# Driverless eight-row rice transplanter

**Who and why**
- Contractors and co-operatives who cannot find drivers in the planting weeks. One person at the field's edge watches the machine and refills it.
- We are a specialist maker and sell through dealers, who repair with common parts.
- 300 machines a year. Works cost at most €20,000.

**Planting**
- Eight rows, 300 mm apart.
- At least two hill spacings between 120 and 210 mm.
- Depth adjustable from 25 to 45 mm.
- 1.5 m/s while planting.
- Takes standard seedling mats, 280 × 580 × 22 mm, about 7 kg each.
- 110 kg of mats ready to plant. At the wider spacing they last 250 m.
- Six spare mats aboard; each place bears 400 N.

**Field**
- Mud 80 to 180 mm deep over a hard pan. One wheel may stand 120 mm lower than the one opposite.
- 380 mm clear above the pan under the machine's middle. Planting gear lifts 600 mm above the pan.
- Loaded, it climbs field ramps of 12° and holds there.
- Rain and mud spray.
- Four hours on one filling of energy.

**Without a driver**
- Follows a planned line within 50 mm.
- Stops within 2 m when told to, or when its control signal fails.
- One person (900 N) can still ride and drive it by hand.
- 12 V supply. Satellite antennas have the standard 5/8-11 UNC stud.

**Size**
- At most 950 kg empty.
- Passes a shed door 3.4 m wide and 3.2 m high.

**Design reasoning**

## What the flooded field asks

I estimate 850 kg empty. Mats (1.1 kN), six loaded spare places (2.4 kN) and a rider (0.9 kN) bring the weight to 12.7 kN. I allow 0.3 of it as rolling resistance in mud: 3.8 kN, or 5.7 kW at 1.5 m/s. Planting adds at most 1.4 kW (40 N·m at 324 rpm), so the work takes about 7.1 kW.

## Layout: wheels in the mud, planting gear behind

Four driven wheels carry a frame with engine, seat and racks. The planting gear hangs behind on a lift.

| Choice | Taken | Alternative | Why it loses |
|---|---|---|---|
| Power | Diesel, hydrostatic drive | Battery | 7.1 kW × 4 h = 28 kWh; at about €250/kWh, €7,000 of a €20,000 cost |
| Axles | Raised, geared down at the wheels | Straight through | Front wheel centres stand at 325 mm and the gearbox reaches 105 mm below its axle: 220 mm clear, not 380 |
| Planting | Rotor with two claws | Crank with one claw | 10.8 hills/s per row at the close spacing: 650 rpm, not 324 |
| Plug | 14 × 14 mm | 17 × 17 mm | A fill lasts about 200 m, not 306 |

The seedling bed leans forward over the lift. Leaning back, its 155 kg (estimate, with mats) would sit 0.9 m further rearward and take about 110 kg off the front wheels.

The bed's covers sweep 2.76 m. Guards outside them make the width 3.03 m, inside the shed door.

## One drive for two wheel sizes

The front wheels are 650 mm across, the rear 950 mm. Their last gear pairs are 42:14 and 57:13, in the same proportion as the diameters, so all four run at one ground speed.

From hydrostat to rear wheel the ratio is 60/17 × 54/22 × 57/13 = 38. Its 1,250 rpm gives 1.64 m/s. Its 120 N·m gives 4,560 N·m, or 3,200 N·m with 30 % lost. Mud needs 3.8 kN × 0.475 m = 1,800 N·m.

With 2,200 N·m on the rear wheels, the propeller shaft carries 500 N·m. Its mitre gears are module 5 with a 20 mm face. Module 4 with a 14 mm face, used elsewhere, would see over twice the tooth load per face width and module.

## Carrying and levelling 280 kg behind the axle

The rails are 50 × 50 × 5 box tube. The raised gear (2.75 kN, centre about 1.25 m behind the last axle bolt) bends the pair with 3.4 kN·m: 159 MPa at 10,800 mm³ each. Doubled for bumps, that is 318 of 355 MPa. A 3 mm wall would reach 440 MPa.

Parallel links keep the gear upright. The cylinder lies across their diagonal, so its force is weight × its length / pivot spacing: 2.75 × 760 / 190 = 11 kN at the top, the worst place. A 50 mm bore at 140 bar gives 27 kN.

The gear rolls ±7° about its input shaft. With full mats at the stroke's end and 7° of tilt, about 270 N·m must be held. The actuator gives 2,000 N × 167 mm = 334 N·m.

## Taking a plug and setting it

A crossed-groove screw with 28 mm lead shuttles the bed 280 mm in ten turns. Each rotor picks twice a turn: 20 picks, 14 mm apart. At each reversal, belts feed the mats 14 mm. Moving 155 kg at friction 0.25 takes 380 N, or 1.7 N·m at the screw; with half lost to friction in the grooves, 3.4 N·m.

A two-speed gearbox sets hills 185 or 139 mm apart. A 40 N·m slip clutch guards against stones. If one chain took it all, the pull would be 40 / 0.0199 = 2 kN, against about 8.9 kN breaking load for 06B chain.

The rotor gears are round, which keeps them simple to tool. The price is that the claw keeps its angle and cuts a slot some 50 to 80 mm long. Non-circular gears could shorten it.

## The empty seat

A motor under the steering wheel leaves the wheel usable by hand. It gives 7 × 10.5 = 74 N·m at the pitman arm. Two kingpins in mud may need 400 N·m, so a hydraulic booster supplies the rest.

Two antennas 1.43 m apart give heading even at a standstill. Actuators move the hydrostat and brake levers. They are fed ahead of the stop relay and go to neutral and brake when the controller's signal ends.

## Making 300 a year

The cost aim favours shared tools. One chain-case half serves ten places, or 3,000 a year, and one lane mould serves all eight rows.

| Pieces | Material | Process and what it asks |
|---|---|---|
| Frame | S355, S235 | Sawn, bent or laser cut, then welded |
| Gearbox | A356 | Sand cast: 1.2° draft, 2.5 mm stock |
| Axle cases, knuckles | Ductile iron | Sand cast, bored |
| Gearbox and axle spur gears; their shafts | 16MnCr5; 42CrMo4 | Hobbed; turned |
| Rotor and chain cases, arms | A380 | Die cast: 2° draft, 0.5 mm stock |
| Rotor gears, cams | Sintered steel | Pressed: straight sides |
| Claws | Stainless 420 | Laser cut, edge ground |
| Lanes, trays, steps, bonnet | PP | Injection moulded |
| Floor, deck, dash | ASA, 4 mm | Formed over a tool, trimmed |
| Floats | HDPE | Hollow moulded |
| Guide rail | 6063-T6 | Extruded, gates milled |
| Tyres | Natural rubber | Moulded on the rim |

Engine, hydrostat, bevel gears, cylinder, actuators and navigation units are bought. Bearings are catalogue sizes that dealers can get.

## Hoses, cables, assembly and service

The gearbox is the oil reservoir. Oil runs from pump to steering booster, lift valve and back. The rear loom follows the top link, with slack at its joints. Steering (10 A), levelling (7 A), lamps (8 A), valves and clutch (7 A), fuel solenoid (1 A) and electronics (3 A) draw about 36 A; the alternator gives 40 A. The battery covers the short bursts of the marker motors and lever actuators.

The frame is welded first. Axles are built on the bench and hung under it, then come engine, lift, floor, steering and the other panels. The planting gear is built aside and hung on the links; floats and rack trays follow. A screwed hatch opens to the battery's terminals, and each oil case has drain and filler plugs in its lid.

## Check against the brief

- **Rows and spacing:** met with up to 13 % wheel slip; eight at 300 mm, hills at 139 or 185 mm.
- **Depth:** met; claw tips reach 23 to 52 mm.
- **Speed:** not shown in mud; 1.64 m/s leaves 8 % for slip. Slip must be measured and, if it is more, the hydrostat must be one that may turn faster than 1,250 rpm.
- **Refill:** met; 1,160 / 14 × 20 × 0.185 = 306 m, of which slip may take 18 %.
- **Mats, 110 kg:** met at rest; two standard mats fit each lane, 293 × 1,259 mm. The lift has over twice the force needed, but on bumps the rails keep only a tenth of their strength in reserve. They must become 60 × 60 × 5 tube, widened on the outside only, as the front axle's bolt heads sit close inside them: at 16,800 mm³ each, 318 MPa falls to 204, for about 7 kg more. Fatigue at their welds must still be worked out.
- **Spare mats:** strength met at rest, tray length not; about 5 MPa in a tray under 400 N spread evenly, and at most about 260 of 355 MPa where a rack post's foot meets the rail. Doubled for bumps, that is 520 MPa, so each foot needs a brace, worked out for twice the load. Shaking on rough ground is to be tested. At the hand notches a tray is up to 20 mm too short for a mat; they must be 50 mm deep, not 65.
- **Rider:** met in the seat; about 10 MPa in the seat rails. Boarding is not shown: the 40 × 40 × 2 floor bearers reach 755 mm past the main rails and need a sum with 900 N on a side step and full racks, and braces if it finds them too weak. The wheel steers by hand; levers and pedal send signals, so they need the 12 V supply.
- **Mud:** met; floats go down to 55 mm above the pan, and the front knuckles clear it by 239 mm.
- **Low wheel:** met for the planting gear; 120 mm over a 1,200 mm track is 5.7°, and the gear rolls 7°. The levelling force has little reserve; if friction and bumps use it up, the actuator must be stronger. Both axles are fixed to the frame, so a wheel may hang free: the frame's twist is to be calculated and, if it is too small to keep all four down, the front axle must pivot.
- **Clearance and lift:** met; about 425 mm under the pitman arm at its lowest, and about 665 mm under hanging floats with the gear level.
- **Ramp:** holding met when facing uphill; the brake gives 5.7 kN against 2.6 kN. Facing downhill is to be tested: the overrunning clutches in the rear axle may free the rear wheels and leave the front ones to hold alone. Side clutches that open only in a turn must take their place; they need a link to the steering. Climbing to be tested: with the gear raised and racks and seat empty, only about 190 kg rests on the front wheels on level ground, and perhaps 50 kg on the ramp. It could tip back, so the nose needs a weight, worked out from weighed axle loads; the mass limit leaves under 100 kg for it.
- **Mass:** estimated 850 kg without the nose weight; to be weighed with it.
- **Shed door:** met; 3.03 × 2.79 m.
- **Four hours:** to be tested; 17 litres should last about five.
- **Line within 50 mm:** to be tested. The arch stands higher than the antennas, 250 mm behind them, and may disturb them; if so, they must move to its top.
- **Stop within 2 m:** to be tested; the speed lever needs about 1.6 s to reach neutral. An even slowdown takes 1.2 m, so a lost signal must act within 0.5 s.
- **12 V and antenna studs:** met; the studs are 5/8-11 UNC. If the alternator when hot gives less than 36 A plus the draw of the sensors and spring brake named below, a larger one is needed.
- **Rain and spray:** to be tested; the controller's cover has no gasket and must get one.
- **Cost:** not costed; the parts must be priced against €20,000 before release. The shared tools and the diesel serve it.

Three weak spots remain. The machine does not sense people, so it depends on the person watching. While it drives itself, sensors on all sides must trip the stop relay when someone comes near, and at a refill they must keep it standing; their range follows from the stopping test. The brake needs 12 V to go on. A spring must apply it and power hold it off; this and the sensors must fit the 4 A the alternator has left. The long slot may let hills lean, which only a planting test will show; if they do, the rotors need non-circular gears.

The model below does not have these changes yet. The sensors, spring brake, nose weight, side clutches, rails, rack posts, tray notches and gasket must be in before any machine is sold.

design.py (build123d, millimetres) builds the pieces and their assembly, and ends with product, the parts list, where each made piece names the folder of its shop programs. Its other words: bodies: what moves as one, the first standing still; joins: how the copies of a body hold; joints: a tree, each at 0 in the pose drawn; flexible: thin and springy; loops: pins that close a linkage; couples: gears, screws, belts and cables; followers: pushed along until they touch; rolls: how it runs on the floor; springs: their two ends; cables: drawn only; order: each copy with the way it comes from, and how far; show: about six seconds of the product at work; set: formed after fitting; along: threaded on before the wire is fixed; prop: only held or worked on; bends: pressed aside as the other moves; digs: goes into the ground; carries: the load of its use; yearly: how many are made in a year; spec: the ratings, loads, sizes and flows of such a product; drives: what moves each axis; tools: tool points with their payload; tolerances: datums, sizes and fits that matter, by piece. Part 1 of 7:

FILE: design.py
"""Driverless eight-row rice transplanter. +x points rearward, +y to the machine's right; the origin lies under the rear axle."""
import math
from collections import defaultdict
from contextlib import contextmanager

from build123d import *


UP, DOWN, REAR, FRONT, RIGHT, LEFT = (Vector(v) for v in ((0, 0, 1), (0, 0, -1), (1, 0, 0), (-1, 0, 0), (0, 1, 0), (0, -1, 0)))
ADD, CUT, KEEP = Mode.ADD, Mode.SUBTRACT, Mode.INTERSECT
SIDES = {-1: "left", 1: "right"}
TEAL, WHITE, CHARCOAL, ASH = "#14aec4 plastic", "#f4f2ec plastic", "#2c3a3e plastic", "#bdb9b6 plastic"
BLACK, IVORY, SILVER, ZINC, ALLOY = "#1a2226 paint", "#e6e4dc paint", "#b4b8ba paint", "zinc steel", "aluminium"

# Main sizes
WHEELBASE, TRACK, FRONT_WHEEL, REAR_WHEEL = 1250, 1200, 650, 950
ROWS, ROW_PITCH = 8, 300
FLOOR_Z, DECK_Z, MUD_Z = 750, 1040, 200
AXLE_Z, DRIVE_Y = 540, -50  # half shafts, and the line of the propeller and take-off shafts
SKIN = 4  # wall of the formed panels
AT_WORK = {"lift": 0, "planting unit": 0, "steering": 0}

# Shop sizes
LEAD_IN, PRESS, DRAFT, DIE_STOCK, SAND_STOCK, RIM_PLAY, EDGE_BREAK = 0.5, 0.03, 2, 0.5, 2.5, 0.1, 0.3
PITCHES = {3: 0.5, 4: 0.7, 5: 0.8, 6: 1, 8: 1.25, 10: 1.5, 12: 1.75, 16: 2}
CLEAR = {3: 3.4, 4: 4.5, 5: 5.5, 6: 6.6, 8: 9, 10: 11, 12: 13.5}
PILOT, RIVET_NUT, RIVET_HEAD = 3.8, 7, 1  # holes for ST4.8 tapping screws and M5 rivet nuts, and the height of a flat head

# Standard parts. Screws in tapped holes are set with medium threadlocker
HEXAGONS = {6: (10, 4, 5.2), 8: (13, 5.3, 6.8), 10: (16, 6.4, 8.4), 12: (18, 7.5, 10.8), 16: (24, 10, 14.8)}  # ISO 4017 and 4032: flats, head, nut
CAP_HEADS = {3: (5.5, 2.5), 4: (7, 3), 5: (8.5, 4), 6: (10, 5), 8: (13, 6)}  # ISO 4762: head, key
TAPPING_D, TAPPING_HEAD, TAPPING_HIGH = 4.8, 9.1, 4  # ISO 7049
PANEL_WASHER = (18, 1.6)  # ISO 7093, M6
SHOULDER_D, SHOULDER_LONG, SHOULDER_THREAD = 8, 10.2, 9  # ISO 7379, M6
KEYS = {20: (6, 6, 3.5, 2.8), 25: (8, 7, 4, 3.3), 30: (8, 7, 4, 3.3), 35: (10, 8, 5, 3.3)}  # DIN 6885: width, height, depth in shaft and in hub
KEY_LONG, AXLE_KEY, MAIN_KEY = 20, 50, 28
BEARINGS = {6901: (12, 24, 6), 6004: (20, 42, 12), 6205: (25, 52, 15), "NJ205": (25, 52, 15), 6007: (35, 62, 14)}
RACE, RACE_GAP, RING_FIT, SEAL_WIDE = 0.32, 0.1, 0.01, 7  # bearing seats k5 and N7
PILLOW_HIGH, PILLOW_BOLTS, PILLOW_BASE, PILLOW_BOSS = 36.5, 105, (140, 38, 15), 70  # UCP205
EYE_WIDE, ACTUATOR_CLOSED, ACTUATOR_STROKE, ACTUATOR_ROD, ACTUATOR_TUBE, ACTUATOR_MOTOR = 10, 200, 80, 18, 30, 34
ACTUATOR_NAME = "linear actuator 12 V 5 A, 1000 N, 20 mm/s, stroke 80, with position sensor and CAN driver, IP66"
LEVELLER_NAME = "linear actuator 12 V 7 A, 2000 N, 14 mm/s, stroke 80, with position sensor and CAN driver, IP66"
SENSOR_BOX, SENSOR_BOLTS, UNIT_FOOT = (40, 44, 24), 60, 5

# Chassis
RAIL, TIE, BEARER, STRINGER = (50, 50, 5), (40, 40, 4), (40, 40, 2), (30, 30, 3)
RAIL_Y, RAIL_Z, RAIL_ENDS = 220, 610, (-1820, 320)
RAIL_TOP, RAIL_GAP = RAIL_Z + RAIL[1] / 2, RAIL_Y - RAIL[0] / 2
FLOOR_BEARERS, DECK_BEARERS, REAR_TIE_X = (-1790, -1125, -700), (-330, 290), 235
BEARER_HALF, NOSE_HALF, BEARER_SCREWS = 1000, 420, (380, 665, 945)
FLOOR_BEARER_Z, DECK_BEARER_Z = (z - SKIN - BEARER[1] / 2 for z in (FLOOR_Z, DECK_Z))
STRINGER_Y, STRINGER_SLOPE, DROPPER_LONG = 980, 12.5, 90
JOIST, FLOOR_JOISTS_Y, STEP_JOISTS_Y, DECK_JOISTS_Y = (25, 25, 2), (270, 420, 560), (685, 845), (0, 315, 455, 625, 795, 965)  # under all that is trodden on
CROSS_JOIST_X, NOSE_JOIST_Y, NOSE_JOIST_SKEW, STEP_ARM_LONG = -850, 400, 9, 130
FINAL_MODULE, FINAL_TEETH, FINAL_SHIFT = 4, (13, 57), 0.35
FINAL_CENTRES = FINAL_MODULE * sum(FINAL_TEETH) / 2
AXLES_X = (-WHEELBASE, -math.sqrt(FINAL_CENTRES ** 2 - (AXLE_Z - REAR_WHEEL / 2) ** 2))
HANGER_BOLTS, ENGINE_X, ENGINE_FEET = (40, 120), -1570, 150
SEAT_BOLTS_X, SEAT_BOLTS_Y, SEAT_POST, SEAT_Z = (-280, -160), 130, (22, 3), 1084
TRAY_THICK, TRAY_X, TRAY_SIZE, VALVE_X, VALVE_TRAY_LONG = 6, -505, (280, 470), 130, 160
TRAY_GAP = 40  # the take-off shaft runs in this gap; each tray stands out from one rail
BOX_AT, BOX_BOLTS, IMU_AT, FUSES_AT, RECEIVER_AT, UNIT_BOLTS = (-40, -160), 176, (-100, 20), (-80, 160), (100, -160), 124
BATTERY, BATTERY_AT, BATTERY_BOLTS = (129, 238, 200), (45, 100), 176
VALVE_Y, VALVE_BOLTS = 90, 100

# Lift linkage pivots and the take-off line
TOWER_PINS, TOWER_X, TOWER_Y, TOWER_THICK, PIN_D = (780, 970), 350, 46, 8, 20
TOWER_OUTLINE, TOWER_TIE_Z = [(-40, -84), (32, -30, 20), (32, 222, 30), (-40, 206)], 944
AXLE_MODULE, AXLE_TEETH = 3, (22, 54)
PTO_Z = AXLE_Z + AXLE_MODULE * sum(AXLE_TEETH) / 2

# Steering column: its foot is level with the tie rods
COLUMN_FOOT, COLUMN_LEAN = (-1087, 0, 490), 10
BOOSTER_SEAT, BOOSTER_PLATE, BOOSTER_BOLTS, BOOSTER_NECK = 240, (52, 82, 10), 64, 50
SHELF_Z, SHELF_X, SHELF_HALF, SHELF_POST_Y, FRONT_BOX_X = 945, (-1410, -1105), 235, 110, -1200
TANK, TANK_X, STRAP_BOLTS = (250, 400, 190), -1270, 224
SPEED_PIN, BRAKE_PIN = (FLOOR_BEARERS[1], -170, 885), (FLOOR_BEARERS[1], 166, 775)  # feet of the two actuators
LUG_THICK, LUG_WIDE = 6, 30

# Arch and racks
ARCH_TUBE, ARCH_BEND, ARCH_X, ARCH_Y, ARCH_Z = (32, 3), 70, -1200, 785, 2775
ARCH_KNEE = (880, 1040)
POST_X, POST_Z, POST_FOOT = -1555, 2445, ((-1555, 785, 860), (-1690, 660, RAIL_Z))
RUNGS_Z, RUNG_TUBE, COPE = (1290, 1720), (25, 2), 10
SHELVES_Z, ARM_TUBE, ARM_LONG, ARM_SCREWS = (1175, 1560, 1945), (25, 25, 2), 400, (110, 370)
ANTENNA_AT, ANTENNA_PLATE, ANTENNA_STUD = (-1450, 715), (130, 150, 4), 16.5  # 5/8-11 UNC antenna stud
HOOK_X, HOOK_WIRE, HOOK_PATH = -1290, 8, [(0, 0, 0), (0, 0, -112), (0, -82, -112), (0, -82, -80)]
LAMP_Z, LAMP_TAB = 1000, (75, 30, 4)
DISPLAY_Z = 1720

# Handrails and boarding steps
HAND_TUBE, HAND_BEND, HAND_Y = (28, 3), 60, 1150
HAND_FEET_X, HAND_PATH = (-520, 185), [(-280, 1060), (-50, 1830), (240, 1830)]
MID_BAR_Z, MID_BAR_TUBE = 1300, (20, 2)
REAR_RAIL_Z, REAR_RAIL_DROP, REAR_RAIL_KNEES = 1560, 150, (720, 1040)
BOARD_TUBE, BOARD_BEND, BOARD_X, BOARD_Y, BOARD_Z = (22, 3), 45, (-1010, -610), 1085, 375
TREAD, TREAD_SLOTS = (290, 70, 4), 7

# Cast cases. Each parts at z = 0 and opens toward +z. lobes: the room; ears: (lobe, angle); hubs: (x, y, diameter, end); necks: (y, diameter, start, end, cored)
# Gearbox, knuckles and final drives run in oil, all other cases in grease; their faces are closed with anaerobic sealant
CASE_WALL, CASE_DRAFT, EAR_D, EAR_OUT, EAR_THREAD, LID_THICK, LID_PAD = 7, 1.2, 22, 8, 14, 8, 20
FLANGE_D, FLANGE_THICK, FLANGE_BOLTS = 130, 10, 54
INPUT_MODULE, INPUT_TEETH, INPUT_ANGLE = 2.5, (17, 60), 140
COUNTER = (0, PTO_Z - AXLE_Z)
INPUT = (INPUT_MODULE * sum(INPUT_TEETH) / 2 * math.cos(math.radians(INPUT_ANGLE)), COUNTER[1] + INPUT_MODULE * sum(INPUT_TEETH) / 2 * math.sin(math.radians(INPUT_ANGLE)))
MITRE_MODULE, MITRE_TEETH, MITRE_FACE, MITRE_FRONT, MITRE_ROOM, MOUNTING = 4, 18, 14, 29, 41, 55
MAIN_MODULE, MAIN_FACE, MAIN_SHIFT, MAIN_PILOT, MAIN_BEARING = 5, 20, 5, 100, "NJ205"  # the mitre pairs at both ends of the propeller shaft; their bearings stand further from the apex
MAIN_GROW = (MAIN_MODULE - MITRE_MODULE) * MITRE_TEETH / 2
NECK_END, NECK_BEARING, NECK_SEAL, STUB_END, SHOULDER_BORE, NECK_WEB = 120, 95, 112.5, 156, 46, 12
CIRCLIP, CIRCLIP_GROOVE, SPACER_RING = (46, 2), (55, 2.15), (42, 3.4)  # DIN 472, 52 x 2: it takes the thrust of the mitre gear
GEARBOX = dict(lobes=[(0, 0, 90), (*COUNTER, 84), (*INPUT, 36)], top=106, floor=130, ears=[(0, 180), (0, 235), (0, 290), (0, 345), (1, 10), (1, 70), (2, 105), (2, 183)],
               hubs=[(0, 0, FLANGE_D, 150), (*COUNTER, 76, 150), (-48, COUNTER[1], 34, 150), (48, COUNTER[1], 34, 150)], necks=[(y, 70, 50 + shift, NECK_END + shift, 40) for y, shift in ((0, MAIN_SHIFT), (COUNTER[1], 0))])
GEAR_WIDE, COUNTER_WIDE, HST_BOLTS, HST_ANGLE, BRAKE_BOLTS, BRAKE_LONG = 25, 20, 110, 30, 104, 56
KINGPIN_Y, JOURNAL_D, JOURNAL_START, KEEPER_AT, BUSH_WALL, KEEPER_SEAT = 480, 70, 62, 92, 2.5, 48.5
BEVEL_HALF, BEVEL_PILOT, BEVEL_OUTSIDE, CAP_BOSS, CAP_END = 52, 84, 104, 65.6, 80
KNUCKLE_DROP = AXLE_Z - FRONT_WHEEL / 2
KNUCKLE_TOP = KNUCKLE_DROP - JOURNAL_START - BUSH_WALL
KNUCKLE = dict(lobes=[(0, 0, 79)], top=50, floor=44, ears=[(0, a) for a in (45, 135, 225, 315)], hubs=[(0, 0, 80, 68)], necks=[(0, 92, 79, KNUCKLE_TOP, 51)])
HUB_MODULE, HUB_TEETH, HUB_FACE, PINION_BACK, CROWN_BACK, PINION_HOLE = 3.5, (14, 42), 20, 80, 42, 57
STEER_ARM, STEER_ARM_SEAT, STUD_HIGH = 140, 122, 18
FINAL_REACH = 36  # the wheel bearing lies so far out in the hub, near the wheel
FINAL = dict(lobes=[(0, 0, 121), (FINAL_CENTRES, 0, 60)], top=20, floor=21, ears=[(0, a) for a in (65, 120, 180, 240, 295)] + [(1, 0)], hubs=[(0, 0, 80, 50 + FINAL_REACH), (FINAL_CENTRES, 0, 68, 43)], necks=[])
PLUG_D, PLUG_SEAT = 12, LID_THICK - 0.5
INTAKE_AT, INTAKE_D, INTAKE_LONG = (-65, -44), 16, 40  # the gearbox is the oil reservoir: the charge and lift pump draws from this port in its lid
GEARBOX["plugs"], KNUCKLE["plugs"], FINAL["plugs"] = [(0, -79), (45, 160)], [(-66, 0), (62, 0)], [(-49, -94), (-49, 94)]  # drain and filler, in the lid
FINAL_WIDE, FINAL_HOLES = 30, ((50, 8), (82, 16))
FINAL_HUB = (58, 22)  # on the final wheel's outer face, for the long key: diameter, length
AXLE_TUBE, HANGER_THICK, SLEEVE_SCREW, SLEEVE_FLATS = (76, 5), 10, 16, 22
DIFFERENTIAL, DIFFERENTIAL_NAME = (96, -126, -46), "limited-slip bevel differential, 800 N m, hubs 35, bores 25"
SIDE_CLUTCH, CENTRE_SHAFT_HALF = (57, 90, 180), 125

# Wheels
HUB_D, HUB_LONG, HUB_FLATS, SPOKE, END_WASHER = 70, 56, 30, (20, 30, 3), (42, 8)
WHEEL_OFFSET = TRACK / 2 - KINGPIN_Y
FRONT_RIM, REAR_RIM = (267, 30, 50, 4), (417, 25, 30, 3)  # radius, depth, width, wall
FRONT_TYRE, REAR_TYRE = (304, 78, 20), (445, 50, 18)  # radius under the lugs, width, lugs
FRONT_SPOKES, REAR_SPOKES, LUG_FOOT, LUG_TIP, PADDLE_WIDE = 4, 3, 24, 12, 130
FRONT_GUSSET, REAR_GUSSET, GUSSET_THICK = 110, 270, 6

# Steering linkage
PITMAN, PITMAN_THICK, STEER_RATIO, STEER_ANGLE = (130, 40), 20, 10.5, 36
BALL_D, SOCKET_LONG, SOCKET_THREAD, TIE_ROD_D, TIE_ROD_START = 18, 35, 26, 20, 44
ROD_END_NAME = "tie rod end with ball stud, M12, sealed"

# Engine and hydrostatic drive
CRANK_Z, BELT_Y, PULLEYS, BELT, BELT_PITCH, PULLEY_WIDE = 785, -298, (140, 160), (16.3, 13), 3.5, 26  # ISO 4184 section SPB
TENSIONER_NAME = "spring-loaded belt tensioner with flat idler 80 on sealed bearings, 400 N, one bolt M10"
TENSIONER_AT, IDLER_AT, IDLER_D, TENSIONER_ARM = (55, -90), (127, -45), 80, (-28, -20)
ENGINE_NAME = "three-cylinder diesel engine 0.9 l, 16 kW at 3200 rpm, with starter, 40 A alternator, fan, air cleaner, fuel filter, feed pump and fuel solenoid"
ENGINE_BLOCKS = [(-95, 95, -150, 150, -200, -95, 25), (-115, 115, -170, 170, -95, 170, 20), (-85, 85, -165, 165, 170, 255, 12), (-55, 55, -150, 150, 255, 305, 25)]  # sump, block, head, rocker cover
ENGINE_BARRELS = [(0, -235, 0, 270, 65), (-135, 40, 175, 110, 130), (-105, -140, 205, 45, 170), (115, -150, 265, 80, 220), (125, -60, 90, 55, 130), (30, 170, 115, 60, 50), (30, 215, 115, 240, 28), (125, 30, -40, 66, 130)]  # flywheel case, alternator, manifold, air cleaner, injection pump, water pump, fan, starter
FOOT_THICK, MOUNT = 10, (50, 18)
RADIATOR, RADIATOR_AT = (290, 48, 280), (30, 274, 115)
MUFFLER, MUFFLER_AT, MUFFLER_BOLTS, SUMP_Z = (100, 300), (-160, -245), [(-75, -70), (-75, 70)], ENGINE_BLOCKS[0][4]
HST_NAME = "hydrostatic transmission, axial piston pump and motor 38 cm3, 16 kW, 120 N m at 1250 rpm, with charge and lift pump and filter"
HST_RISE, HST_LONG, HST_WIDE, HST_FLANGE, TRUNNION, SPEED_LEVER, SPEED_ANGLE = 96, 100, 84, 12, (-40, 100), 70, 30
BRAKE_NAME = "wet multi-disc brake 250 N m, ball ramp, with lever and speed sensor"
BRAKE_D, BRAKE_LEVER, BRAKE_ANGLE = 84, (125, 130), 20
SUCTION_AT, FILLER_AT, FILLER_D, FILLER_HIGH, TANK_WALL, TANK_CORNER = (-80, -100), (45, 130), 50, 150, 4, 25
STRAP_THICK, STRAP_WIDE, TIE_BOLT = 4, 25, 230

# Steering gear: heights along the column
BOOSTER_NAME = "hydraulic steering booster with planetary reducer 10.5:1 and absolute angle sensor"
BOOSTER_D, BOOSTER_TOP, COLUMN_TUBE, COLUMN_BOLTS, FOOT_PLATE = 90, 420, (40, 3), 70, 6
DASH_PLATE, DASH_SEAT, PANEL_THICK, MOTOR_BOLTS = (-215, 55, 130), 730, 3, 96
DASH_SCREWS = [(-195, -110), (-195, 110), (-20, -110), (-20, 110)]
MOTOR_NAME = "hollow-shaft steering motor 12 V 10 A, 7 N m rated, 16 N m peak, with encoder and CAN driver"
MOTOR_D, MOTOR_SPAN = 178, (850, 930)
HELM_D, HELM_RIM, HELM_HUB, HELM_HIGH, SHAFT_TOP = 400, 30, 935, 1030, 975

# Bodywork. A facet is (x, y, z, bearing, rise) of a point and its outward normal; those off the middle stand on both sides
SKIRT, PANEL_CORNER, TOOL_FOOT = 70, 30, 15
FLOOR_PLAN, FLOOR_END, FLOOR_OPENING = [(-1945, -370, 120), (-1560, -600, 200), (-560, -600, 40)], -650, [(-1765, -315, 30), (-1040, -315, 30), (-945, -200, 30)]
MAT_PLAN, MAT_THICK = [(-690, -560, 15), (-1290, -560, 40), (-1290, -430, 15), (-1060, -400, 60), (-872, -240, 60)], 3
BONNET = [(-1860, 0, 0, 180, 5), (-1800, 310, 0, 135, 5), (-1250, 392, 0, 93, 5), (-1833, 0, 310, 180, 57), (-1600, 0, 461, 180, 76), (-1620, 342, 360, 112, 58), (-1080, 0, 0, 0, 5)]
BONNET_SEAM, BONNET_FLANGE, BONNET_SCREWS = -1200, [(-1882, -260, 40), (-1750, -392, 40), (-1200, -420)], [(-1700, 381), (-1330, 401)]
GATE_POCKET = (8, 24, 1)  # under the flange's front edge: it keeps the edge gate and its vestige off the floor
DASH_OPENING = [(-1356, -185, 120), (-1215, -350, 150), (-1100, -350, 12)]
LOUVRES, LOUVRE_WIDE = [((-1610, 262), (-1290, 312)), ((-1605, 160), (-1315, 195)), ((-1590, 62), (-1335, 82))], 60
GRILLE, GRILLE_Z, GRILLE_SCREWS, HEADLAMP_AT = (400, 200), 160, (185, 85), (120, 45)
CONSOLE = [(-1320, 0, 0, 180, 5), (-1200, 392, 0, 80, 5), (-985, 300, 0, 45, 3), (-905, 0, 0, 0, 3), (-973, 0, 384, 0, 80)]
CONSOLE_FLANGE, CONSOLE_SCREWS = [(-1198, -414), (-1040, -386, 40), (-880, -228, 40)], [(-1085, 384), (-893, 150)]
DASH_PLAN, DASH_HIGH, DASH_DRAFT = [(-410, -190, 150), (-220, -375, 220), (10, -340, 160), (105, -130, 200)], 78, 18
DECK_TOE, DECK_HALF = (-678, 0, 753), 1080
DECK = [(0, 0, DECK_Z, 0, 90), (*DECK_TOE, 180, 45), (0, DECK_HALF, 900, 90, 4), (370, 0, DECK_Z, 0, 16)]
DECK_SLOTS, DECK_HOLES = [(262, 1006, 90, 25), *[(130, 490 + y, 120, 20) for y in (-70, 0, 70)]], (235, 152, 45, 70)
HATCH, HATCH_SEAT, HATCH_SCREWS = (290, 480, 60), 200, (110, 254)
COWL, COWL_X, COWL_PLAY = (310, 820), -255, 1.5
COWL_BUFFER, BUFFER_SQUEEZE = 34, 1  # rubber sleeves on the seat posts press the cowl up against the seat: diameter, squeeze at each end
STEP_PLAN, STEP_HIGH, STEP_CELL, STEP_RIB = [(-1340, 603), (-688, 603), (-688, 1007), (-1170, 1007), (-1340, 767)], 20, (85, 40), 4
RACK_TRAY, RACK_NOTCH, TRAY_WALL = (705, 410, 28), (65, 140), 3
MARKER_ROD, MARKER_FOOT, MARKER_KNEE, MARKER_LEAN, MARKER_LONG, MARKER_TIP = 8, -1900, 990, 29, 640, 240
LEVER_NAME = "control lever with friction hold, Hall sensor and CAN, 12 V 0.3 W"
PEDAL_NAME = "floor pedal with return spring, parking latch, Hall sensor and CAN, 12 V 0.3 W"
LEVER_SCREWS, LEVER_PIVOT, SHIFT_AT, PEDAL_AT, MONITOR_AT = 72, 20, (-30, -205), (-900, 440), (-290, -60)
CABLE_HOLE, HEADLAMP_LEAD, MOTOR_LEAD = 16, 145, (-140, 0)
DISPLAY, DISPLAY_AT, DISPLAY_TURN, STOP_TURN = (320, 200, 35), (55, -60, -140), -50, -100
ANTENNA_D, STUD = 170, {"d": 15.875, "pitch": 2.309}  # 5/8-11 UNC

# Planting unit in the side view: s runs up the seedling bed from the picking gate, n stands on it
GATE, BED_RADIUS, BED_SLOPE, SHUTTLE, STROKE = (1515, 315), 4500, 50, 104, 280
ROTOR_AT, CASES_Y, CENTRE_CASE_Y, CASE_SLOPE = (1714, 332), (-900, -300, 300, 900), -175, 16
CHAIN_PITCH, CHAIN_LINKS, SPROCKET_TEETH = 9.525, 78, 13  # ISO 606 06B
CHAIN_CENTRES = CHAIN_PITCH * (CHAIN_LINKS - SPROCKET_TEETH) / 2
CROSS_AT = (ROTOR_AT[0] - CHAIN_CENTRES * math.cos(math.radians(CASE_SLOPE)), ROTOR_AT[1] - CHAIN_CENTRES * math.sin(math.radians(CASE_SLOPE)))
ROLL_Z, ROLL_ANGLE = 438, 7
BEAM_X = CROSS_AT[0] - math.sqrt(CHAIN_CENTRES ** 2 - (ROLL_Z - CROSS_AT[1]) ** 2)
BEAM_Z, BEAM_HALF = ROLL_Z - PILLOW_HIGH - BEARER[1] - RAIL[1] / 2, 1190

# Lift
LINK, LINK_BUSH, LINK_TIE, LIFT_RANGE = (590, -214), 45, (220, 170, 4), [-15, 58]
LOOM_DROP = 26  # the rear loom hangs so far under the top link's middle, and passes below the deck's skirt
EYE_PLAY = 0.8  # on each side of the links' and the cylinder's eyes
LINK_Y = TOWER_Y + TOWER_THICK + EYE_PLAY + BEARER[0] / 2
LINK_LONG, PIN_HALF = math.hypot(*LINK), LINK_Y + BEARER[0] / 2 + EYE_PLAY
CYLINDER_NAME = "hydraulic cylinder 50/30, stroke 225, 140 bar, cross-tube eyes 20, ports G1/4"
CYLINDER_CLOSED, CYLINDER_STROKE, CYLINDER_BARREL, CYLINDER_PORTS = 540, 225, 365, (70, 335)
MAST_OUTLINE = [(-30, -25, 20), (70, -174), (164, -174), (164, -80), (70, -80, 10), (70, 135), (25, 220, 20), (-30, 220, 20)]
LEVEL_X, LEVEL_Z, BALANCE_Z, BALANCE_Y, MAST_TAB = 1020, 605, 650, (40, 440), 10
TAB_OUTLINE = [(-18, -18, 8), (25, -18, 4), (25, -60, 4), (62, -60, 6)]
CLUTCH_NAME = "plant-spacing planetary gearbox, direct or 4:3, with single-position planting clutch 12 V 3 A, 40 N m"
SPACING_RATIO = 3 / 4
CARDAN_NAME = "telescopic drive shaft with two universal joints, 150 N m, 45 degrees, slip clutch 40 N m, bores 25"
COUPLING_LONG, CLUTCH_STUB, CROSS_CENTRE, YOKE_EARS, TRUNNION_D, SPLINE, CARDAN_ANGLE = 72, 80, 68, (17, 25), 12, 20, 45

# Chain cases: z = 0 is the parting, x runs from the cross shaft to the rotor shaft
DIE_WALL, CHAIN_ROOM, CHAIN_DEEP, CHAIN_BOSSES, CHAIN_EAR, CHAIN_EAR_HIGH = 3, 28, 11, (32, 92), 41, 8
CROSS_STUB, CROSS_PIN, DRIVE_TUBE, SPACER_TUBE = 62, 48, (28, 3.9), (25, 2.4)

ROTOR_MODULE, ROTOR_TEETH, ROTOR_GEAR, ROTOR_ROOM, ROTOR_DEEP, ROTOR_POSE = 2.5, 20, 10, 29.5, 7, 63
ROTOR_STEP, ROTOR_BACKLASH = ROTOR_MODULE * ROTOR_TEETH, 0.07
ARM_Z, ROTOR_HUB, ROTOR_PIN, CAM_HUB, SUN_BORE, PLANET_BORE = 34, 22, 14.5, 18, 26, 12
IDLER_BORE, FORK_BORE = 10.05, 6.05  # ground, to run on dowels
CASE_KNURL, GEAR_KNURL = 0.8, 0.5  # pitches; the crests take up the play in the hardened bores of sun and planets
IDLER_PIN, IDLER_SLIP, BORE_POSITION = 10, 10.03, 0.03  # the idlers' dowels are pressed into the case and slip into the cover
ROTOR_Z, CAM_SEAT = ROW_PITCH / 2 - ARM_Z, (14 - ARM_Z, -5)

# Planting arm: x runs along the claw, z = 0 is the row
CLAW_ANGLE, CLAW_TIP, CLAW_SEAT, CLAW, CLAW_SCREWS = 225, 160, 41.5, (14, 2.5), (24, 43)
ARM_ROOM, ARM_DEEP, ARM_EARS, ARM_NOSE, ARM_HUB = [(0, -3, 23.5), (27, -18, 12), (33, 30, 6), (-16, 30, 6)], 7, [(46, 6), (10, -36)], 72, 22
ROD_Y, ROD_D, ROD_SPAN, PUSH, ROD_GROOVE = 30, 10, (4, 138), 16, (49, 7.6, 2)  # the groove: place, diameter, width; its O-ring runs between claw screw and lead-in
RING_MOUTH, RING_LEAD = 11.5, 18  # ISO 3601-2 lead-in for the O-ring: diameter, angle
SPRING_SEAT, SPRING_GUIDE = -22, 7
ARM_COVER, ARM_EAR_HIGH, ARM_SEAL, CLAW_SET = 4, 6, 24, 4.5  # the claw slides to set the bite, 8.5 to 17.5
FORK_PIVOT, FORK_NOSE, FORK_TIP, FORK_SWING, CAM_RADII = (22, -20), (0, -22, 3), (14, 26.5, 3.5), 22.5, (10.4, 19)
CUSHION, CUSHION_Y, OVERRUN = (9, 12, 5), 19.5, 2.5  # the pad stops the fork before its nose meets the cam; the pusher runs on so far while it gives

# Frame of the planting unit
BRACKET_THICK, RAIL_SEAT, RAIL_TAB, CHEEK_THICK, STAY_THICK, PILLOW_Y = 5, (28, 68, -52), 25, 8, 3, 518
POST_TUBE, POST_Y, CHANNEL_S, SHOE, LEVEL_BAR = (28, 3), 600, 800, (34, 22), (505, 545, 6)
FEED_NAME = "reversing lead screw 32 with crossed grooves, lead 28, stroke 280, two kick cams and follower nut"
FEED_D, FEED_LEAD, FEED_START, FEED_NUT = 32, 28, 84, 44
KICK_Y, KICK_LONG = 35, 60  # at each end of the stroke a cam swings a lever by 29 degrees, which feeds the mats 14 mm
TILT_Y, FEELER_Y, JUNCTION_Y = -450, 80, -750
GATE_WIDE, GUIDE_HALF = 17, 1345
GUIDE_SECTION = [(-3, 20), (-3, -3), (21, -3), (21, -52), (70, -52), (70, -24), (62, -24), (62, -15), (74, -15), (74, -8), (36, -8), (36, -15), (48, -15), (48, -24), (24, -24), (24, -0.3), (0, -0.3), (0, 20)]
GUIDE_VOID = [(24, -46), (40, -46), (40, -40), (56, -40), (56, -46), (67, -46), (67, -27), (59, -27), (59, -11), (51, -11), (51, -27), (24, -27)]

# Floats, about their pivots
FLOAT_PIVOT, DEPTH_AT, DEPTH_PIPE, DEPTH_SWING, DEPTH_CLAMP, FLOAT_STOP, FLOAT_TOP, FLOAT_WALL = (1300, 275), (1090, 295), (25, 4), 8, 150, 40, -25, 3
FLOATS_Y, SIDE_FLOATS_Y, FLOAT_SPACER = (-600, 0, 600), 1060, 6.8
FLOAT_SIDE = [(-400, -10), (-240, -75, 200), (600, -75), (600, -50), (220, -50, 60), (170, -60, 60), (92, -60, 30), (45, FLOAT_TOP, 30), (-250, FLOAT_TOP, 200), (-400, 25)]  # with a trough under the cross drive
FLOAT_PLAN, SIDE_FLOAT_PLAN = [(-350, -120, 70), (-200, -275, 60), (30, -275, 40), (30, -85, 30), (380, -85, 200), (560, -35, 25)], [(-180, -70, 50), (-80, -125, 60), (155, -125, 40)]

# Guards and line markers
GUARD_TUBE, GUARD_PATH, GUARD_BOLTS = (25, 3), [(0, 1072), (0, 1500), (400, 1500)], (1090, 1160)
MARKER_AT, MARKER_PATH, MARKER_STOWED, MARKER_SWING = (1250, 360), [(0, 11), (0, 70), (-265, 405), (-625, 580)], 10, 115
GEARMOTOR_NAME = "worm gear motor 12 V 4 A, 12 N m, 15 rpm, with limit switches and CAN driver, IP66"
GEARMOTOR_BOLTS, MARKER_PLATE = 28, 5

# Seedling platform, in s and n
CROSS_RAIL, CROSS_RAILS_S, PLATFORM_HALF, SIDE_THICK = (30, 20, 2), (440, 600, 900, 1240), ROWS * ROW_PITCH / 2, 4
LANE, LANE_WALL, LANE_FENCE, LANE_RIBS, LANE_SCREWS = (26, 1285), 3, 32, (415, 820), [(90, 110), (CROSS_RAILS_S[0], 100), (900, 55)]
NUT_ARM_THICK, NUT_STAY_AT, NUT_STAY_SLOPE, NUT_STAY_SPAN = 10, (450, -140), 10, 2 * ROW_PITCH - SIDE_THICK  # two stays lead the feed nut's push to the next ribs
SLIDER_SECTION = [(31, -19.5), (46, -19.5), (46, -15.3), (35.7, -15.3), (35.7, -7.95), (74.3, -7.95), (74.3, -15.3), (64, -15.3), (64, -19.5), (79, -19.5), (79, -7), (100, -7), (100, -3.2), (31, -3.2)]
ROLLERS_S, ROLLER_N, ROLLER_TUBE, ROLLER_SEAT, FEED_BELT, BELTS_Y, BUSH_SCREWS = (150, 370), -29, (50, 2), 56, (70, 3), 60, 66
ROLLER_PLAY, ROLLER_STAY_THICK, ROLLER_STAY_SCREWS = 0.5, 12, [(490, -38), (560, -38)]  # a stay on the middle rib holds the rollers apart against the belts' pull
ROLLER_STAY = [(ROLLERS_S[0], -14), (ROLLERS_S[1], -14), (ROLLERS_S[1], -27), (575, -27, 6), (575, -50, 6), (410, -70, 100), (ROLLERS_S[0], -70, 6)]
FREEWHEEL_NAME = "indexing freewheel, bore 50 with set screws, lever 120, return spring and backstop"
FEED_LEVER, FEED_SWING = 120, 40
SIDE_PLATE = [(26, 1), (84, 1), (84, -20), (120, -72, 20), (420, -72, 200), (800, -40, 200), (1280, -30, 8), (1280, 30, 8), (800, 30, 10), (790, 86, 10), (704, 86, 10), (690, 30, 10), (360, 30, 200), (26, 30, 8)]
SIDE_COVER, COVER_DEEP, COVER_SCREWS = [(4, 3, 16), (84, 3, 20), (125, -78, 30), (450, -78, 2000), (900, -52, 2000), (1305, -45, 22), (1305, 38, 22), (870, 52, 3000), (430, 56, 3000), (4, 48, 16)], 36, [(260, -10), (660, 0), (1150, 5)]
PRESS_ROD, PRESS_AT, PRESS_WIRE, PRESS_Y, STALK_BOLT = 10, (720, 70), 4, 70, (770, 70)
STALK_TOP, STALK_WIDE, STALK_THICK, LAMP_LEAD = (1058, 1200), 30, 6, [(745, -22), (745, 38)]
LAMP_RUN = (625, -85)  # the lamps' leads cross under the platform here, behind the mast
EXTENSION, FINGERS = (-180, 50, 85, 292), (5, 42, 22)  # about the top rail: fingers' start, bar's start and end, width; count, pitch, width
MAT_SPAN, MAT_WIDE, MAT_SOIL, SEEDLING_HIGH = (20, 400), 280, (4.3, 24), 120

# Controls
BOARD, BOARD_THICK, BOARD_SCREWS, BOARD_LIFT = (130, 84), 1.6, (59, 36), 6
BOX, BOX_DRAFT, BOX_PORTS, GROMMET_BORE = (156, 116, 44), 10, (-45, 0, 45), 10
UNIT_BOX, CABLE_BEND = (60, 104, 55), 3.4
WIRE, HOSE, LIVE = "black rubber", "#20282a rubber", "#b02820 rubber"


# Features. Each notes in `features` what the shop has to cut.

features = []


def at(origin=(0, 0, 0), z=UP, x=None):
    return Location(Plane(origin=origin, x_dir=x, z_dir=z))


def polar(r, angle, about=(0, 0)):
    return (about[0] + r * math.cos(math.radians(angle)), about[1] + r * math.sin(math.radians(angle)))


def ring_of(r, count, first=0, about=(0, 0)):
    return [polar(r, first + 360 * k / count, about) for k in range(count)]


def grid(xs, ys):
    return [(x, y) for x in xs for y in ys]


def both(*values):
    return sorted({s * v for v in values for s in SIDES})


def mirrored(points):
    """A half outline and its image in the x axis."""
    return [*points, *[(p[0], -p[1], *p[2:]) for p in reversed(points) if p[1]]]


def corner(a, b, c, r):
    """Start, middle and end of the arc of radius r that rounds the corner b."""
    u, v = (a - b).normalized(), (c - b).normalized()
    half = math.radians(u.get_angle(v)) / 2
    return b + u * (r / math.tan(half)), b + (u + v).normalized() * (r / math.sin(half) - r), b + v * (r / math.tan(half))


def chain_of(runs, closed=True):
    """A wire through points and three-point arcs, with straight lines between them."""
    edges = []
    for run, following in zip(runs, runs[1:] + [runs[0] if closed else None]):
        if len(run) == 3:
            edges.append(Edge.make_three_point_arc(*run))
        if following and (Vector(run[-1]) - Vector(following[0])).length > 1e-6:
            edges.append(Edge.make_line(run[-1], following[0]))
    return Wire(edges)


def face_of(runs):
    face = Face(chain_of(runs))
    return face if face.normal_at().Z > 0 else Face(chain_of([run[::-1] for run in runs[::-1]]))


def outline(points, r=0):
    """A sketch through corners (x, y) or (x, y, radius)."""
    spots, radii = [Vector(p[0], p[1]) for p in points], [p[2] if len(p) > 2 else r for p in points]
    return face_of([corner(spots[k - 1], p, spots[(k + 1) % len(spots)], radii[k]) if radii[k] else (p,) for k, p in enumerate(spots)])


def oblong(x0, x1, y0, y1, r=0):
    return outline([(x0, y0), (x1, y0), (x1, y1), (x0, y1)], r)


def centred(length, width, r=0, about=(0, 0)):
    return oblong(about[0] - length / 2, about[0] + length / 2, about[1] - width / 2, about[1] + width / 2, r)


def disc(d, about=(0, 0)):
    return Face(Wire.make_circle(d / 2, Plane((about[0], about[1], 0))))


def hexagon(flats):
    return outline(ring_of(flats / math.sqrt(3), 6))


def hull(lobes, grow=0):
    """A sketch wrapped anticlockwise round circles (x, y, radius); a negative radius is a hollow."""
    lobes = [(x, y, r + grow) for x, y, r in lobes]
    ways = [math.degrees(math.atan2(b[1] - a[1], b[0] - a[0]) - math.acos((a[2] - b[2]) / math.dist(a[:2], b[:2]))) for a, b in zip(lobes, lobes[1:] + lobes[:1])] if lobes[1:] else None
    if not ways:
        return disc(2 * lobes[0][2], lobes[0])
    turns = [(ways[k] - ways[k - 1]) % 360 - 360 * (lobe[2] < 0) for k, lobe in enumerate(lobes)]
    return face_of([[polar(lobe[2], ways[k - 1] + turns[k] * f, lobe) for f in (0, 0.5, 1)] for k, lobe in enumerate(lobes)])


def inset(face, by):
    return Face(face.outer_wire().offset_2d(-by, kind=Kind.INTERSECTION)) if by else face


def prism(sketches, z0, z1, mode=ADD, draft=0, on=Plane.XY):
    """Extrudes sketches from z0 to z1; with draft they narrow toward z1."""
    solids = []
    for face in sketches if isinstance(sketches, list) else [sketches]:
        face = face if face.normal_at().Z > 0 else -face
        high = abs(z1 - z0)
        solid = Solid.extrude_taper(face, (0, 0, high), draft) if draft else Solid.extrude(face, (0, 0, high))
        solids.append(on.location * Pos(0, 0, z0) * (solid if z1 > z0 else solid.mirror(Plane.XY)))
    add(solids, mode=mode)


def block(x0, x1, y0, y1, z0, z1, r=0, mode=ADD):
    prism(oblong(x0, x1, y0, y1, r), z0, z1, mode)


def barrel(start, along, d, length, mode=ADD):
    add(Solid.make_cylinder(d / 2, length, Plane(start, z_dir=along)), mode=mode)


def spun(points, mode=ADD, on=Plane.XY):
    """Revolves a half section (radius, z) about z."""
    add(on.location * Solid.revolve(Plane.XZ * outline(points), 360, Axis.Z), mode=mode)


def holes(spots, z, along, d, depth, kind="drill", blind=False, on=Plane.XY):
    """Machined holes from the level z of a plane, along (1) or against (-1) its normal: drill, tap, ream, bore, spot or recess."""
    tools = []
    for x, y in spots:
        mouth = Plane(on.from_local_coords((x, y, z)), z_dir=on.z_dir * along)
        core, deep = (d - PITCHES[d], depth + 2 * PITCHES[d]) if kind == "tap" else (d, depth)
        shape = [(0, 0), (d / 2, 0), (d / 2, depth)]
        if blind and kind == "tap":
            shape += [(core / 2, depth), (core / 2, deep)]
        shape.append((0, deep + 0.3 * core) if blind and kind in ("tap", "drill") else (0, depth))
        tools.append(mouth.location * Solid.revolve(Plane.XZ * outline(shape), 360, Axis.Z))
        features.append(dict(kind=kind, at=mouth.origin, along=mouth.z_dir, d=d, depth=depth, blind=blind))
    add(tools, mode=CUT)


def milled(sketch, z0, z1, on=Plane.XY, open_sides=True):
    """Takes away all within the sketch from the level z0 to the finished level z1."""
    prism(sketch, z0, z1, CUT, on=on)
    features.append(dict(kind="face" if open_sides else "pocket", sketch=on.location * Pos(0, 0, z1) * sketch, along=on.z_dir * math.copysign(1, z1 - z0), depth=abs(z1 - z0)))


def stepped(start, steps, inner=False):
    """Half section of steps (diameter, end), with a lead-in on each outer corner."""
    points, sign = [], -1 if inner else 1
    for k, (d, end) in enumerate(steps):
        for z, other, way in ((start, k - 1, 1), (end, k + 1, -1)):
            proud = not 0 <= other < len(steps) or sign * (d - steps[other][0]) > 3 * LEAD_IN
            points += [(d / 2 - sign * LEAD_IN, z), (d / 2, z + way * LEAD_IN)][::way] if proud else [(d / 2, z)]
        start = end
    return points


def turned(start, steps, bores=()):
    """A piece turned about z: outside steps and bores as (diameter, end), both from the level start."""
    outside = stepped(start, steps)
    inside = stepped(start, bores, True) if bores else [(0, start), (0, steps[-1][1])]
    spun(outside + inside[::-1])
    features.append(dict(kind="turned", start=start, steps=steps, bores=bores))


def centre_hole(z, depth=4):
    """A 60 degree centre in a shaft's upper end."""
    spun([(0, z), (depth * math.tan(math.radians(30)), z), (0, z - depth)], CUT)
    features.append(dict(kind="centre", at=UP * z, along=DOWN, depth=depth))


def keyseat(d, *middles, long=KEY_LONG):
    """DIN 6885 seats, width P9, on the +x side of a shaft."""
    wide, _, deep, _ = KEYS[d]
    for z in middles:
        milled(hull([(0, z + s * (long - wide) / 2, (wide - PRESS) / 2) for s in SIDES]), d / 2, d / 2 - deep, Plane.YZ, open_sides=False)


def keyway(d, z0, z1):
    wide, _, _, deep = KEYS[d]
    block(0, d / 2 + deep, -wide / 2, wide / 2, z0, z1, mode=CUT)
    features.append(dict(kind="broach", section=dict(type="keyway", w=wide, to=d / 2 + deep), span=(z0, z1)))


def hexagon_end(flats, end, shoulder):
    """Six flats on a shaft's end, one of them on +x."""
    sketch = Rot(0, 0, 30) * hexagon(flats - 2 * PRESS)
    prism(pierced(disc(2 * flats), [sketch]), end, shoulder, CUT)
    features.append(dict(kind="boss", sketch=Pos(0, 0, shoulder) * sketch, along=UP * math.copysign(1, shoulder - end), depth=abs(shoulder - end)))


def hexagon_bore(flats, z0, z1):
    corners = ring_of(flats / math.sqrt(3), 6, 30)
    prism(outline(corners), z0, z1, CUT)
    features.append(dict(kind="broach", section=dict(type="polygon", outline=[list(p) for p in corners], holes=[]), span=(z0, z1)))


def keyed_bore(d, z0, z1):
    prism(disc(d), z0, z1, CUT)
    keyway(round(d), z0, z1)


def sawn(section, z0, z1, bevel=0):
    """A length of stock along z: (d,) bar, (d, wall) tube or (w, h, wall) box."""
    if len(section) == 3:
        w, h, wall = section
        sketch, stock = centred(w, h, 2 * wall) - centred(w - 2 * wall, h - 2 * wall, wall), dict(type="box", w=w, h=h, wall=wall, r=2 * wall)
    elif len(section) == 2:
        sketch, stock = disc(section[0]) - disc(section[0] - 2 * section[1]), dict(type="tube", d=section[0], wall=section[1])
    else:
        sketch, stock = disc(section[0]), dict(type="round", d=section[0])
    reach = section[0]
    prism(sketch.face(), z0 - reach * bool(bevel), z1 + reach * bool(bevel))
    if bevel:
        rise = reach * math.tan(math.radians(bevel))
        prism(outline([(-reach, z0 - rise), (reach, z0 + rise), (reach, z1 + rise), (-reach, z1 - rise)]), -reach, reach, KEEP, on=Plane.YZ)
    features.append(dict(kind="sawn", section=stock, span=(z0, z1), bevel=bevel))


def extruded(points, voids, z0, z1):
    """A length of an extruded section."""
    prism(outline(points), z0, z1)
    if voids:
        prism([outline(void) for void in voids], z0, z1, CUT)
    features.append(dict(kind="sawn", section=dict(type="polygon", outline=points, holes=voids), span=(z0, z1), bevel=0))


def bent(section, points, radius):
    """Rod (d,) or tube (d, wall) bent through corner points."""
    spots = [Vector(p) for p in points]
    path = chain_of([(spots[0],), *[corner(a, b, c, radius) for a, b, c in zip(spots, spots[1:], spots[2:])], (spots[-1],)], closed=False)
    sketch = (disc(section[0]) - disc(section[0] - 2 * section[1])).face() if section[1:] else disc(section[0])
    sweep(Plane(spots[0], z_dir=spots[1] - spots[0]) * sketch, path)
    features.append(dict(kind="bent", section=section, points=spots, radius=radius))


def pierced(sketch, cutouts):
    return Face(sketch.outer_wire(), [c.outer_wire() for c in cutouts]) if cutouts else sketch


def discs(d, spots):
    return [disc(d, p) for p in spots]


def plate(sketch, thick, cutouts=()):
    sketch = pierced(sketch, cutouts)
    prism(sketch, 0, thick)
    features.append(dict(kind="plate", sketch=sketch, thick=thick))


def flange(start, end, thick, high, cutouts=(), r=4):
    """Folds a flange up from the plate's edge start to end (the plate lies on its left); high is its flat length."""
    along = (Vector(end) - Vector(start)).normalized()
    out, long, radius = along.cross(UP), math.dist(start, end), 1.5 * thick
    knee = Plane(Vector(start) + UP * (thick + radius), x_dir=along, z_dir=out)
    add(Solid.revolve(knee * oblong(0, long, -radius - thick, -radius), 90, Axis(knee.origin, -along)))
    sketch = pierced(outline([(0, 0), (long, 0), (long, high, r), (0, high, r)]), cutouts)
    prism(sketch, radius, radius + thick, on=knee)
    features.append(dict(kind="flange", start=Vector(start), along=along, long=long, radius=radius, sketch=sketch))


def half_tooth(module, teeth, r, shift, backlash):
    """Half the angle of a 20 degree involute tooth at radius r."""
    pressure = math.radians(20)
    there = math.acos(min(1, module * teeth / 2 * math.cos(pressure) / r))
    return math.degrees((math.pi / 2 + 2 * shift * math.tan(pressure) - backlash / module) / teeth + math.tan(pressure) - pressure - math.tan(there) + there)


def toothed(module, teeth, shift=0, backlash=0.2):
    """Sketch of a spur gear with a tooth on +x."""
    root, tip = module * (teeth / 2 + shift - 1.25), module * (teeth / 2 + shift + 1)
    foot = max(root, module * teeth / 2 * math.cos(math.radians(20)))
    flank = [(r, half_tooth(module, teeth, r, shift, backlash)) for r in (foot, 0.6 * foot + 0.4 * tip, tip)]
    runs, step = [], 360 / teeth
    for k in range(teeth):
        runs += [[polar(r, k * step - a) for r, a in flank], [polar(tip, k * step + f * flank[2][1]) for f in (-1, 0, 1)], [polar(r, k * step + a) for r, a in flank[::-1]],
                 [polar(root, (k + 0.5) * step + f * (step / 2 - flank[0][1])) for f in (-1, 0, 1)]]
    return face_of(runs)


def tapped(d, mouths, along, depth, male=False):
    """The threads of a bought unit."""
    return [{"male": male, "d": d, "pitch": PITCHES[d], "from": list(p), "to": list(Vector(p) + along * depth)} for p in mouths]


# Standard parts

def make_bolt(d, length):
    flats, head, _ = HEXAGONS[d]
    with BuildPart() as bolt:
        prism(hexagon(flats), 0, head)
        spun([(0, 0), (d / 2, 0), (d / 2, LEAD_IN - length), (d / 2 - LEAD_IN, -length), (0, -length)])
    return bolt.part


def make_cap_screw(d, length):
    head, key = CAP_HEADS[d]
    with BuildPart() as screw:
        spun([(0, d), (head / 2, d), (head / 2, 0), (d / 2, 0), (d / 2, -length), (0, -length)])
        prism(hexagon(key), d / 2, d, CUT)
    return screw.part


def make_tapping_screw(length):
    with BuildPart() as screw:
        spun([(0, TAPPING_HIGH), (TAPPING_HEAD / 3, TAPPING_HIGH), (TAPPING_HEAD / 2, TAPPING_HIGH / 2), (TAPPING_HEAD / 2, 0), (TAPPING_D / 2, 0), (TAPPING_D / 2, TAPPING_HIGH - length), (LEAD_IN, -length), (0, -length)])
        prism([centred(TAPPING_D, 1), centred(1, TAPPING_D)], TAPPING_HIGH / 2, TAPPING_HIGH, CUT)
    return screw.part


def make_set_screw():
    with BuildPart() as screw:
        spun([(0, 0), (4, 0), (4, -9), (3, -10), (0, -10)])
        prism(hexagon(4), -4, 0, CUT)
    return screw.part


def make_dowel(d, length):
    with BuildPart() as pin:
        turned(0, [(d, length)])
    return pin.part


def make_lock_nut(d):
    flats, _, high = HEXAGONS[d]
    with BuildPart() as nut:
        add(make_nut(d))
        spun([(d / 2, high), (0.47 * flats, high), (0.4 * flats, high + 0.3 * d), (d / 2, high + 0.3 * d)])
    return nut.part


def make_panel_washer():
    with BuildPart() as washer:
        prism(pierced(disc(PANEL_WASHER[0]), [disc(6.4)]), 0, PANEL_WASHER[1])
    return washer.part


def make_thin_nut():
    with BuildPart() as nut:
        prism(pierced(hexagon(HEXAGONS[12][0]), [disc(12)]), 0, 6)
    return nut.part


def make_rivet_nut(grip, head=0):
    r = RIVET_NUT / 2
    with BuildPart() as nut:
        spun([(2.7, 0), (r, 0), (r, -grip), (r + 1.5, -grip - 0.5), (r, -grip - 2), (r, -16), (0, -16), (0, -15), (2.5, -15), (2.5, -SKIN), (2.7, -SKIN)])
        if head:
            spun([(2.7, 0), (5, 0), (5, head), (2.7, head)])
    return nut.part


def make_nut(d):
    flats, _, high = HEXAGONS[d]
    with BuildPart() as nut:
        prism(pierced(hexagon(flats), [disc(d)]), 0, high)
    return nut.part


def make_shoulder_screw():
    head, key = CAP_HEADS[8][0], CAP_HEADS[5][1]
    with BuildPart() as screw:
        prism(disc(6), -SHOULDER_THREAD, 0)
        prism(disc(SHOULDER_D - PRESS), 0, SHOULDER_LONG)
        prism(disc(head), SHOULDER_LONG, SHOULDER_LONG + 5.5)
        prism(hexagon(key), SHOULDER_LONG + 2, SHOULDER_LONG + 5.5, CUT)
    return screw.part


def make_spring_pin(d, length):
    with BuildPart() as pin:
        prism(pierced(disc(d + PRESS), [disc(0.6 * d)]), -length / 2, length / 2)
    return pin.part


def make_key(shaft, long=KEY_LONG):
    wide, high, _, _ = KEYS[shaft]
    with BuildPart() as key:
        prism(hull([(s * (long - wide) / 2, 0, wide / 2) for s in SIDES]), 0, high)
    return key.part


def make_inner_ring(size):
    d, outside, wide = BEARINGS[size]
    with BuildPart() as ring:
        prism(pierced(disc(d + RACE * (outside - d)), [disc(d - RING_FIT)]), 0, wide)
    return ring.part


def make_outer_ring(size):
    d, outside, wide = BEARINGS[size]
    with BuildPart() as ring:
        prism(pierced(disc(outside + RING_FIT), [disc(d + RACE * (outside - d) + RACE_GAP)]), 0, wide)
    return ring.part


def make_seal(d, outside):
    r, rim = d / 2, outside / 2
    with BuildPart() as seal:
        spun([(r + 1, 0), (rim, 0), (rim, SEAL_WIDE), (rim - 2, SEAL_WIDE), (rim - 2, 2), (r + 2.5, 2), (r + 2.5, SEAL_WIDE - 1), (r, SEAL_WIDE - 1), (r, SEAL_WIDE - 2)])
    return seal.part


def make_pillow_block():
    long, wide, thick = PILLOW_BASE
    with BuildPart() as housing:
        block(-long / 2, long / 2, -PILLOW_HIGH, thick - PILLOW_HIGH, -wide / 2, wide / 2)
        prism(disc(PILLOW_BOSS), -thick, thick)
        prism(disc(PILLOW_BOSS / 2 + RACE_GAP), -wide, wide, CUT)
        holes(grid(both(PILLOW_BOLTS / 2), [0]), PILLOW_HIGH, -1, CLEAR[10], thick, on=Plane.XZ)
    return housing.part


def make_pillow_block_ring():
    with BuildPart() as ring:
        prism(pierced(disc(PILLOW_BOSS / 2), [disc(25 - RING_FIT)]), -17, 17)
    return ring.part


def make_actuator():
    with BuildPart() as housing:
        prism(pierced(hull([(0, 0, EYE_WIDE), (22, 0, EYE_WIDE)]), [disc(SHOULDER_D + 0.1)]), -EYE_WIDE / 2, EYE_WIDE / 2)
        prism(hull([(y, 0, ACTUATOR_MOTOR / 2 + 1) for y in (0, ACTUATOR_MOTOR)]), 22, 50, on=Plane.YZ)  # gear housing
        barrel((50, ACTUATOR_MOTOR, 0), REAR, ACTUATOR_MOTOR, 70)
        barrel((50, 0, 0), REAR, ACTUATOR_TUBE, ACTUATOR_CLOSED - 80)
        barrel((50, 0, 0), REAR, ACTUATOR_ROD + 0.1, ACTUATOR_CLOSED, CUT)
    return housing.part

def make_actuator_rod():
    with BuildPart() as rod:
        prism(pierced(hull([(-26, 0, 6), (0, 0, EYE_WIDE - 1)]), [disc(SHOULDER_D + 0.1)]), -EYE_WIDE / 2, EYE_WIDE / 2)
        barrel((-24, 0, 0), FRONT, ACTUATOR_ROD, ACTUATOR_CLOSED - 74)
    return rod.part


def make_sensor():
    long, wide, high = SENSOR_BOX
    with BuildPart() as sensor:
        prism(pierced(centred(long, SENSOR_BOLTS + 14, 6), discs(CLEAR[5], grid([0], both(SENSOR_BOLTS / 2)))), 0, UNIT_FOOT)
        prism(centred(long, wide, 6), UNIT_FOOT, high, draft=5)
    return sensor.part


# Chassis

def column(height=0):
    return Location(COLUMN_FOOT, (0, COLUMN_LEAN, 0)) * Pos(0, 0, height)


def stringer_z(x):
    return FLOOR_BEARER_Z + max(0, x - FLOOR_BEARERS[2] - BEARER[0] / 2) * math.tan(math.radians(STRINGER_SLOPE))


def coped(z, d, lean=0):
    """Notches a tube's end for a tube that crosses at z, along y or leaning from it."""
    holes([(0, 0)], d, -1, d, 2 * d, "spot", on=Plane((0, 0, z), z_dir=(0, *polar(1, lean))))


def make_main_rail():
    wide = RAIL[0]
    with BuildPart() as rail:
        sawn(RAIL, *RAIL_ENDS)
        holes([(0, x + off) for x, off in grid(AXLES_X, both(*HANGER_BOLTS))], wide / 2, -1, CLEAR[12], wide, on=Plane.YZ)
        holes([(ENGINE_X + s * ENGINE_FEET, 0) for s in SIDES], wide / 2, -1, CLEAR[10], wide, on=Plane.ZX)
    return rail.part


def make_rail_tie():
    with BuildPart() as tie:
        sawn(TIE, -RAIL_GAP, RAIL_GAP)
    return tie.part


def make_bearing_tie():
    with BuildPart() as tie:
        sawn(TIE, -RAIL_GAP, RAIL_GAP)
        holes([(0, DRIVE_Y + s * PILLOW_BOLTS / 2) for s in SIDES], BEARER[0] / 2, -1, CLEAR[10], BEARER[0], on=Plane.YZ)
    return tie.part


def make_floor_post():
    with BuildPart() as post:
        sawn(TIE, 0, FLOOR_BEARER_Z - BEARER[1] / 2 - RAIL_TOP)
    return post.part


def make_deck_post():
    with BuildPart() as post:
        sawn(RAIL, 0, DECK_BEARER_Z - BEARER[1] / 2 - RAIL_TOP)
    return post.part


def make_bearer(half=BEARER_HALF):
    with BuildPart() as bearer:
        sawn(BEARER, -half, half)
        holes([(0, y) for y in both(*BEARER_SCREWS) if abs(y) < half], BEARER[0] / 2, -1, PILOT, BEARER[2], on=Plane.YZ)
    return bearer.part


def make_nose_bearer():
    return make_bearer(NOSE_HALF)


def make_step_stringer():
    with BuildPart() as stringer:
        sawn(STRINGER, 0, FLOOR_BEARERS[2] - FLOOR_BEARERS[1] - BEARER[0])
    return stringer.part


def make_deck_stringer():
    with BuildPart() as stringer:
        sawn(STRINGER, 0, (DECK_BEARERS[1] - FLOOR_BEARERS[2] - BEARER[0]) / math.cos(math.radians(STRINGER_SLOPE)), STRINGER_SLOPE)
    return stringer.part


def joist(long, skew=0):
    with BuildPart() as tube:
        sawn(JOIST, 0, long / math.cos(math.radians(skew)), skew)
    return tube.part


def make_floor_joist():
    return joist(FLOOR_BEARERS[2] - FLOOR_BEARERS[1] - BEARER[0])


def make_cross_joist():
    return joist(2 * FLOOR_JOISTS_Y[0] - JOIST[0])


def make_nose_joist():
    return joist(FLOOR_BEARERS[1] - FLOOR_BEARERS[0] - BEARER[0], NOSE_JOIST_SKEW)


def make_step_arm():
    return joist(STEP_ARM_LONG)


def make_deck_joist():
    return joist(DECK_BEARERS[1] - DECK_BEARERS[0] - BEARER[0])


def make_dropper():
    with BuildPart() as dropper:
        sawn(BEARER, 0, DROPPER_LONG)
    return dropper.part


def make_seat_rail():
    wide = BEARER[0]
    with BuildPart() as rail:
        sawn(TIE, DECK_BEARERS[0] + wide / 2, DECK_BEARERS[1] - wide / 2)
        holes(grid(SEAT_BOLTS_X, [0]), wide / 2, -1, CLEAR[8], wide, on=Plane.ZX)
    return rail.part


def make_seat_post():
    with BuildPart() as post:
        sawn(SEAT_POST, 0, SEAT_Z - DECK_Z + SKIN)
    return post.part


def pair(about, apart, angle=90):
    return ring_of(apart / 2, 2, angle, about)


def tray_plate(long, side):
    plate(oblong(-long / 2, long / 2, *sorted((DRIVE_Y + side * TRAY_GAP / 2, side * TRAY_SIZE[1] / 2)), 8), TRAY_THICK)


def make_equipment_tray():
    with BuildPart() as tray:
        tray_plate(TRAY_SIZE[0], 1)
        holes(pair(IMU_AT, SENSOR_BOLTS) + pair(FUSES_AT, UNIT_BOLTS), TRAY_THICK, -1, 5, TRAY_THICK, "tap")
        holes(pair(BATTERY_AT, BATTERY_BOLTS, 0), TRAY_THICK, -1, CLEAR[6], TRAY_THICK)
    return tray.part


def make_controller_tray():
    with BuildPart() as tray:
        tray_plate(TRAY_SIZE[0], -1)
        holes(pair(BOX_AT, BOX_BOLTS, 0) + pair(RECEIVER_AT, UNIT_BOLTS), TRAY_THICK, -1, 5, TRAY_THICK, "tap")
        holes([(BOX_AT[0] + x, BOX_AT[1] + y) for x, y in board_screws()], TRAY_THICK, -1, 3, TRAY_THICK, "tap")
    return tray.part


def make_battery_fence():
    wide, long, _ = BATTERY
    with BuildPart() as fence:
        plate(centred(wide + 16, long + 16, 10), TOWER_THICK, [centred(wide - 3.4, long - 3.4, 4)])
    return fence.part


def make_valve_tray():
    with BuildPart() as tray:
        tray_plate(VALVE_TRAY_LONG, 1)
        holes(pair((0, VALVE_Y), VALVE_BOLTS), TRAY_THICK, -1, CLEAR[8], TRAY_THICK)
    return tray.part


def make_tower_plate():
    with BuildPart() as tower:
        plate(outline(TOWER_OUTLINE), TOWER_THICK)
        holes([(0, z - TOWER_PINS[0]) for z in TOWER_PINS], TOWER_THICK, -1, PIN_D + 0.2, TOWER_THICK)
    return tower.part
